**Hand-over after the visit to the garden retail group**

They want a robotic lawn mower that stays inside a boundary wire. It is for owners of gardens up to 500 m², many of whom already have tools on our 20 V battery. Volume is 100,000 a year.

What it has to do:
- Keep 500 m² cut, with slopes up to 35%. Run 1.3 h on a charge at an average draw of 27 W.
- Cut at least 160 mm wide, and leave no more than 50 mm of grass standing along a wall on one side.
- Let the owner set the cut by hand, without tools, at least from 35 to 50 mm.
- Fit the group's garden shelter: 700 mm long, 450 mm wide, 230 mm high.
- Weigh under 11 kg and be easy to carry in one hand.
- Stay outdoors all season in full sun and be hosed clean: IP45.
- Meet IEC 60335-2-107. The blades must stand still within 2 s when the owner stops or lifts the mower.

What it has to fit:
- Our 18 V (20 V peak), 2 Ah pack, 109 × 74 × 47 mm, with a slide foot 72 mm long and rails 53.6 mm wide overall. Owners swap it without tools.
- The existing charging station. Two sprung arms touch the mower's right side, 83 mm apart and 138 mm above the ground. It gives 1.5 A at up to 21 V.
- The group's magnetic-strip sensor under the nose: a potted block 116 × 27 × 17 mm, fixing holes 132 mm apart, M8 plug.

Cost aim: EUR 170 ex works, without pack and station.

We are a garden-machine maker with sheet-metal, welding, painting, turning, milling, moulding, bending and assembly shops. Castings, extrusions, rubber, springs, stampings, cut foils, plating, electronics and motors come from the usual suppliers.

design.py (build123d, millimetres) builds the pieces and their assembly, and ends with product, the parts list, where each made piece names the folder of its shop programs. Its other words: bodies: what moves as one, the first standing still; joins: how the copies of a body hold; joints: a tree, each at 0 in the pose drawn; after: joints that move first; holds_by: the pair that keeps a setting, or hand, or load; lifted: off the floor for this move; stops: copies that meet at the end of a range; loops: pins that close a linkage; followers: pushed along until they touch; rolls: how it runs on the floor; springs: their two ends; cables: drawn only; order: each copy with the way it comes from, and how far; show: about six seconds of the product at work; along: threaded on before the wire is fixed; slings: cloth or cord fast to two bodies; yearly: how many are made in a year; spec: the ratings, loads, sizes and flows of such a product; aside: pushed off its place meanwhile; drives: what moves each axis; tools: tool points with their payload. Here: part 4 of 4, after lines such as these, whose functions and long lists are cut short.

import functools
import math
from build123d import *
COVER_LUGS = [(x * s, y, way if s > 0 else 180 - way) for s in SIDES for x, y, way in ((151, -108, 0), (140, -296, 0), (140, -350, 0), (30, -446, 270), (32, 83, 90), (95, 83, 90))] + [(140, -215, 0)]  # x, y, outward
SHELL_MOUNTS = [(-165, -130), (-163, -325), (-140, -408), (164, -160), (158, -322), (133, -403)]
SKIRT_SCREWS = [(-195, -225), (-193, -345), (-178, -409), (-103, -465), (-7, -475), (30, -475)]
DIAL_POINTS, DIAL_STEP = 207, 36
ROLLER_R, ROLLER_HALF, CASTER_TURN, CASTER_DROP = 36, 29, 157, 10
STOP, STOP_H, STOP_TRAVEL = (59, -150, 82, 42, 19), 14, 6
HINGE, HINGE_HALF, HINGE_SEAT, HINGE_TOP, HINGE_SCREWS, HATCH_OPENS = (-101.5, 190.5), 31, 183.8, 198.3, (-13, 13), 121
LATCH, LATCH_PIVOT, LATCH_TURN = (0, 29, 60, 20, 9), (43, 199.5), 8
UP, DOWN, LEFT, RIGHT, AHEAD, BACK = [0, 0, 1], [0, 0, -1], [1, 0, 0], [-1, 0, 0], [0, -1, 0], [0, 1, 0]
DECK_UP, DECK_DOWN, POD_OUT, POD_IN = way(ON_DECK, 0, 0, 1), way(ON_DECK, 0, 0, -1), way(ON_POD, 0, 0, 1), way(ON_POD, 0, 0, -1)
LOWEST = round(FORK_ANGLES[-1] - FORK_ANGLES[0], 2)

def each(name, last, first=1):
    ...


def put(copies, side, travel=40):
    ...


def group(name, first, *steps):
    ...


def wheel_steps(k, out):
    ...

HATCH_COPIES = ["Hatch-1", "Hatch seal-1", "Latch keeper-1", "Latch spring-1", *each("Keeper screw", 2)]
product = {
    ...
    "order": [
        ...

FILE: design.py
        group(
            "cover", "Top cover-1", put("Pod grommet-1", RIGHT, 15), put(each("Electrode seal", 2), UP), put(each("Rain electrode", 2), UP), put(each("Electrode nut", 2), DOWN),
            put("Battery terminal-1", UP, 110), put("Battery dock-1", UP, 80), put(each("Dock screw", 2), UP, 80),
            put("Blanking panel-1", DECK_UP), put(each("Panel screw seal", 2), DECK_DOWN), put(each("Panel screw", 2), DECK_DOWN),
            put(["Console seal-1", *each("Stop spring", 2)], DECK_UP), put("@stop button", DECK_UP), put("@console", DECK_UP),
            put(each("Console screw seal", 4) + each("Apron screw seal", 2), DECK_DOWN), put(each("Console screw", 4) + each("Apron screw", 2), DECK_DOWN),
            put("Stop board-1", DOWN), put(each("Stop board screw", 2), DOWN),
            {"put": ["@hatch"], "path": [[0, 3, 0], [0, 0, 50]]}, put("Hinge block-1", UP), put(each("Hinge screw seal", 2), DOWN, 70), put(each("Hinge screw", 2), DOWN, 70),
        ),
        put("@cover", UP, 100), put(each("Cover screw", len(COVER_LUGS)), DOWN, 140),
        {"put": ["Strip sensor-1"], "path": [[0, 0, -10], [0, -50, 0]]}, put(each("Sensor screw", 2), DOWN),
        put(["Dial O-ring-1", "Detent spring-1", "Scale ring-1"], UP), put("Detent ball-1", UP), put("Dial-1", UP, 50), put("Dial screw seal-1", UP, 60), put("Dial screw-1", UP, 60), put("Dial insert-1", UP),
        *wheel_steps(1, RIGHT), *wheel_steps(2, LEFT),
        put("Shell-1", UP, 170), put(each("Shell screw", len(SHELL_MOUNTS)), DOWN, 30),
        group("pod", "Contact carrier-1", put(each("Charging contact", 2), POD_OUT), put("Charging pod-1", POD_IN), put(each("Carrier screw", 2), POD_IN)),
        put("@pod", UP, 60), put(each("Pod screw", 2), DOWN, 20),
        put("Skirt-1", DOWN, 70), put(each("Skirt screw", len(SKIRT_SCREWS)), DOWN),
        put("Grip-1", DOWN), put(each("Grip screw", 2), DOWN),
        put("Shield-1", DOWN, 50), put(each("Shield screw", 4), DOWN),
        group("disc", "Disc-1", put(each("Blade insert", 3), DOWN), put(each("Blade spacer", 3), DOWN), put(each("Blade", 3), DOWN), put(each("Blade screw", 3), DOWN)),
        put("@disc", DOWN), put(each("Disc screw", 3), DOWN), put("Side guard-1", DOWN), put(each("Guard screw", 4), DOWN),
        # the pack goes in last, through the hatch, which is swung aside for it
        {**put("Battery-1", UP, 125), "aside": dict.fromkeys((*HATCH_COPIES, "Latch-1"), [0, -150, 60])},
    ],
    "show": [
        {"move": {"height dial": -10, "knob": 30}, "seconds": 0.15, "steady": True},
        {"move": {"height dial": -3 * DIAL_STEP, "deck lift": LOWEST + 0.9, "knob": 180}, "seconds": 0.9, "steady": True},
        {"move": {"deck lift": LOWEST, "disc": 90}, "seconds": 0.15, "steady": True},
        {"move": {"caster.turn": -CASTER_TURN, "disc": 900, "roll": 80}, "seconds": 0.9},
        {"move": {"roll": 700, "disc": 4320}, "seconds": 2.4, "steady": True},
        {"move": {"stop button": STOP_TRAVEL}, "seconds": 0.3},
        {"move": {"stop button": 0, "latch": LATCH_TURN}, "seconds": 0.3},
        {"move": {"hatch": HATCH_OPENS}, "seconds": 1},
    ],
    # The tub's PP-GF30 weighs 1.13 g/cm3
    "spec": {"size": [403, 580, 208], "grams": 9400, "volts": 18, "watts": 27, "ip": 45, "run_hours": 1.3},
}
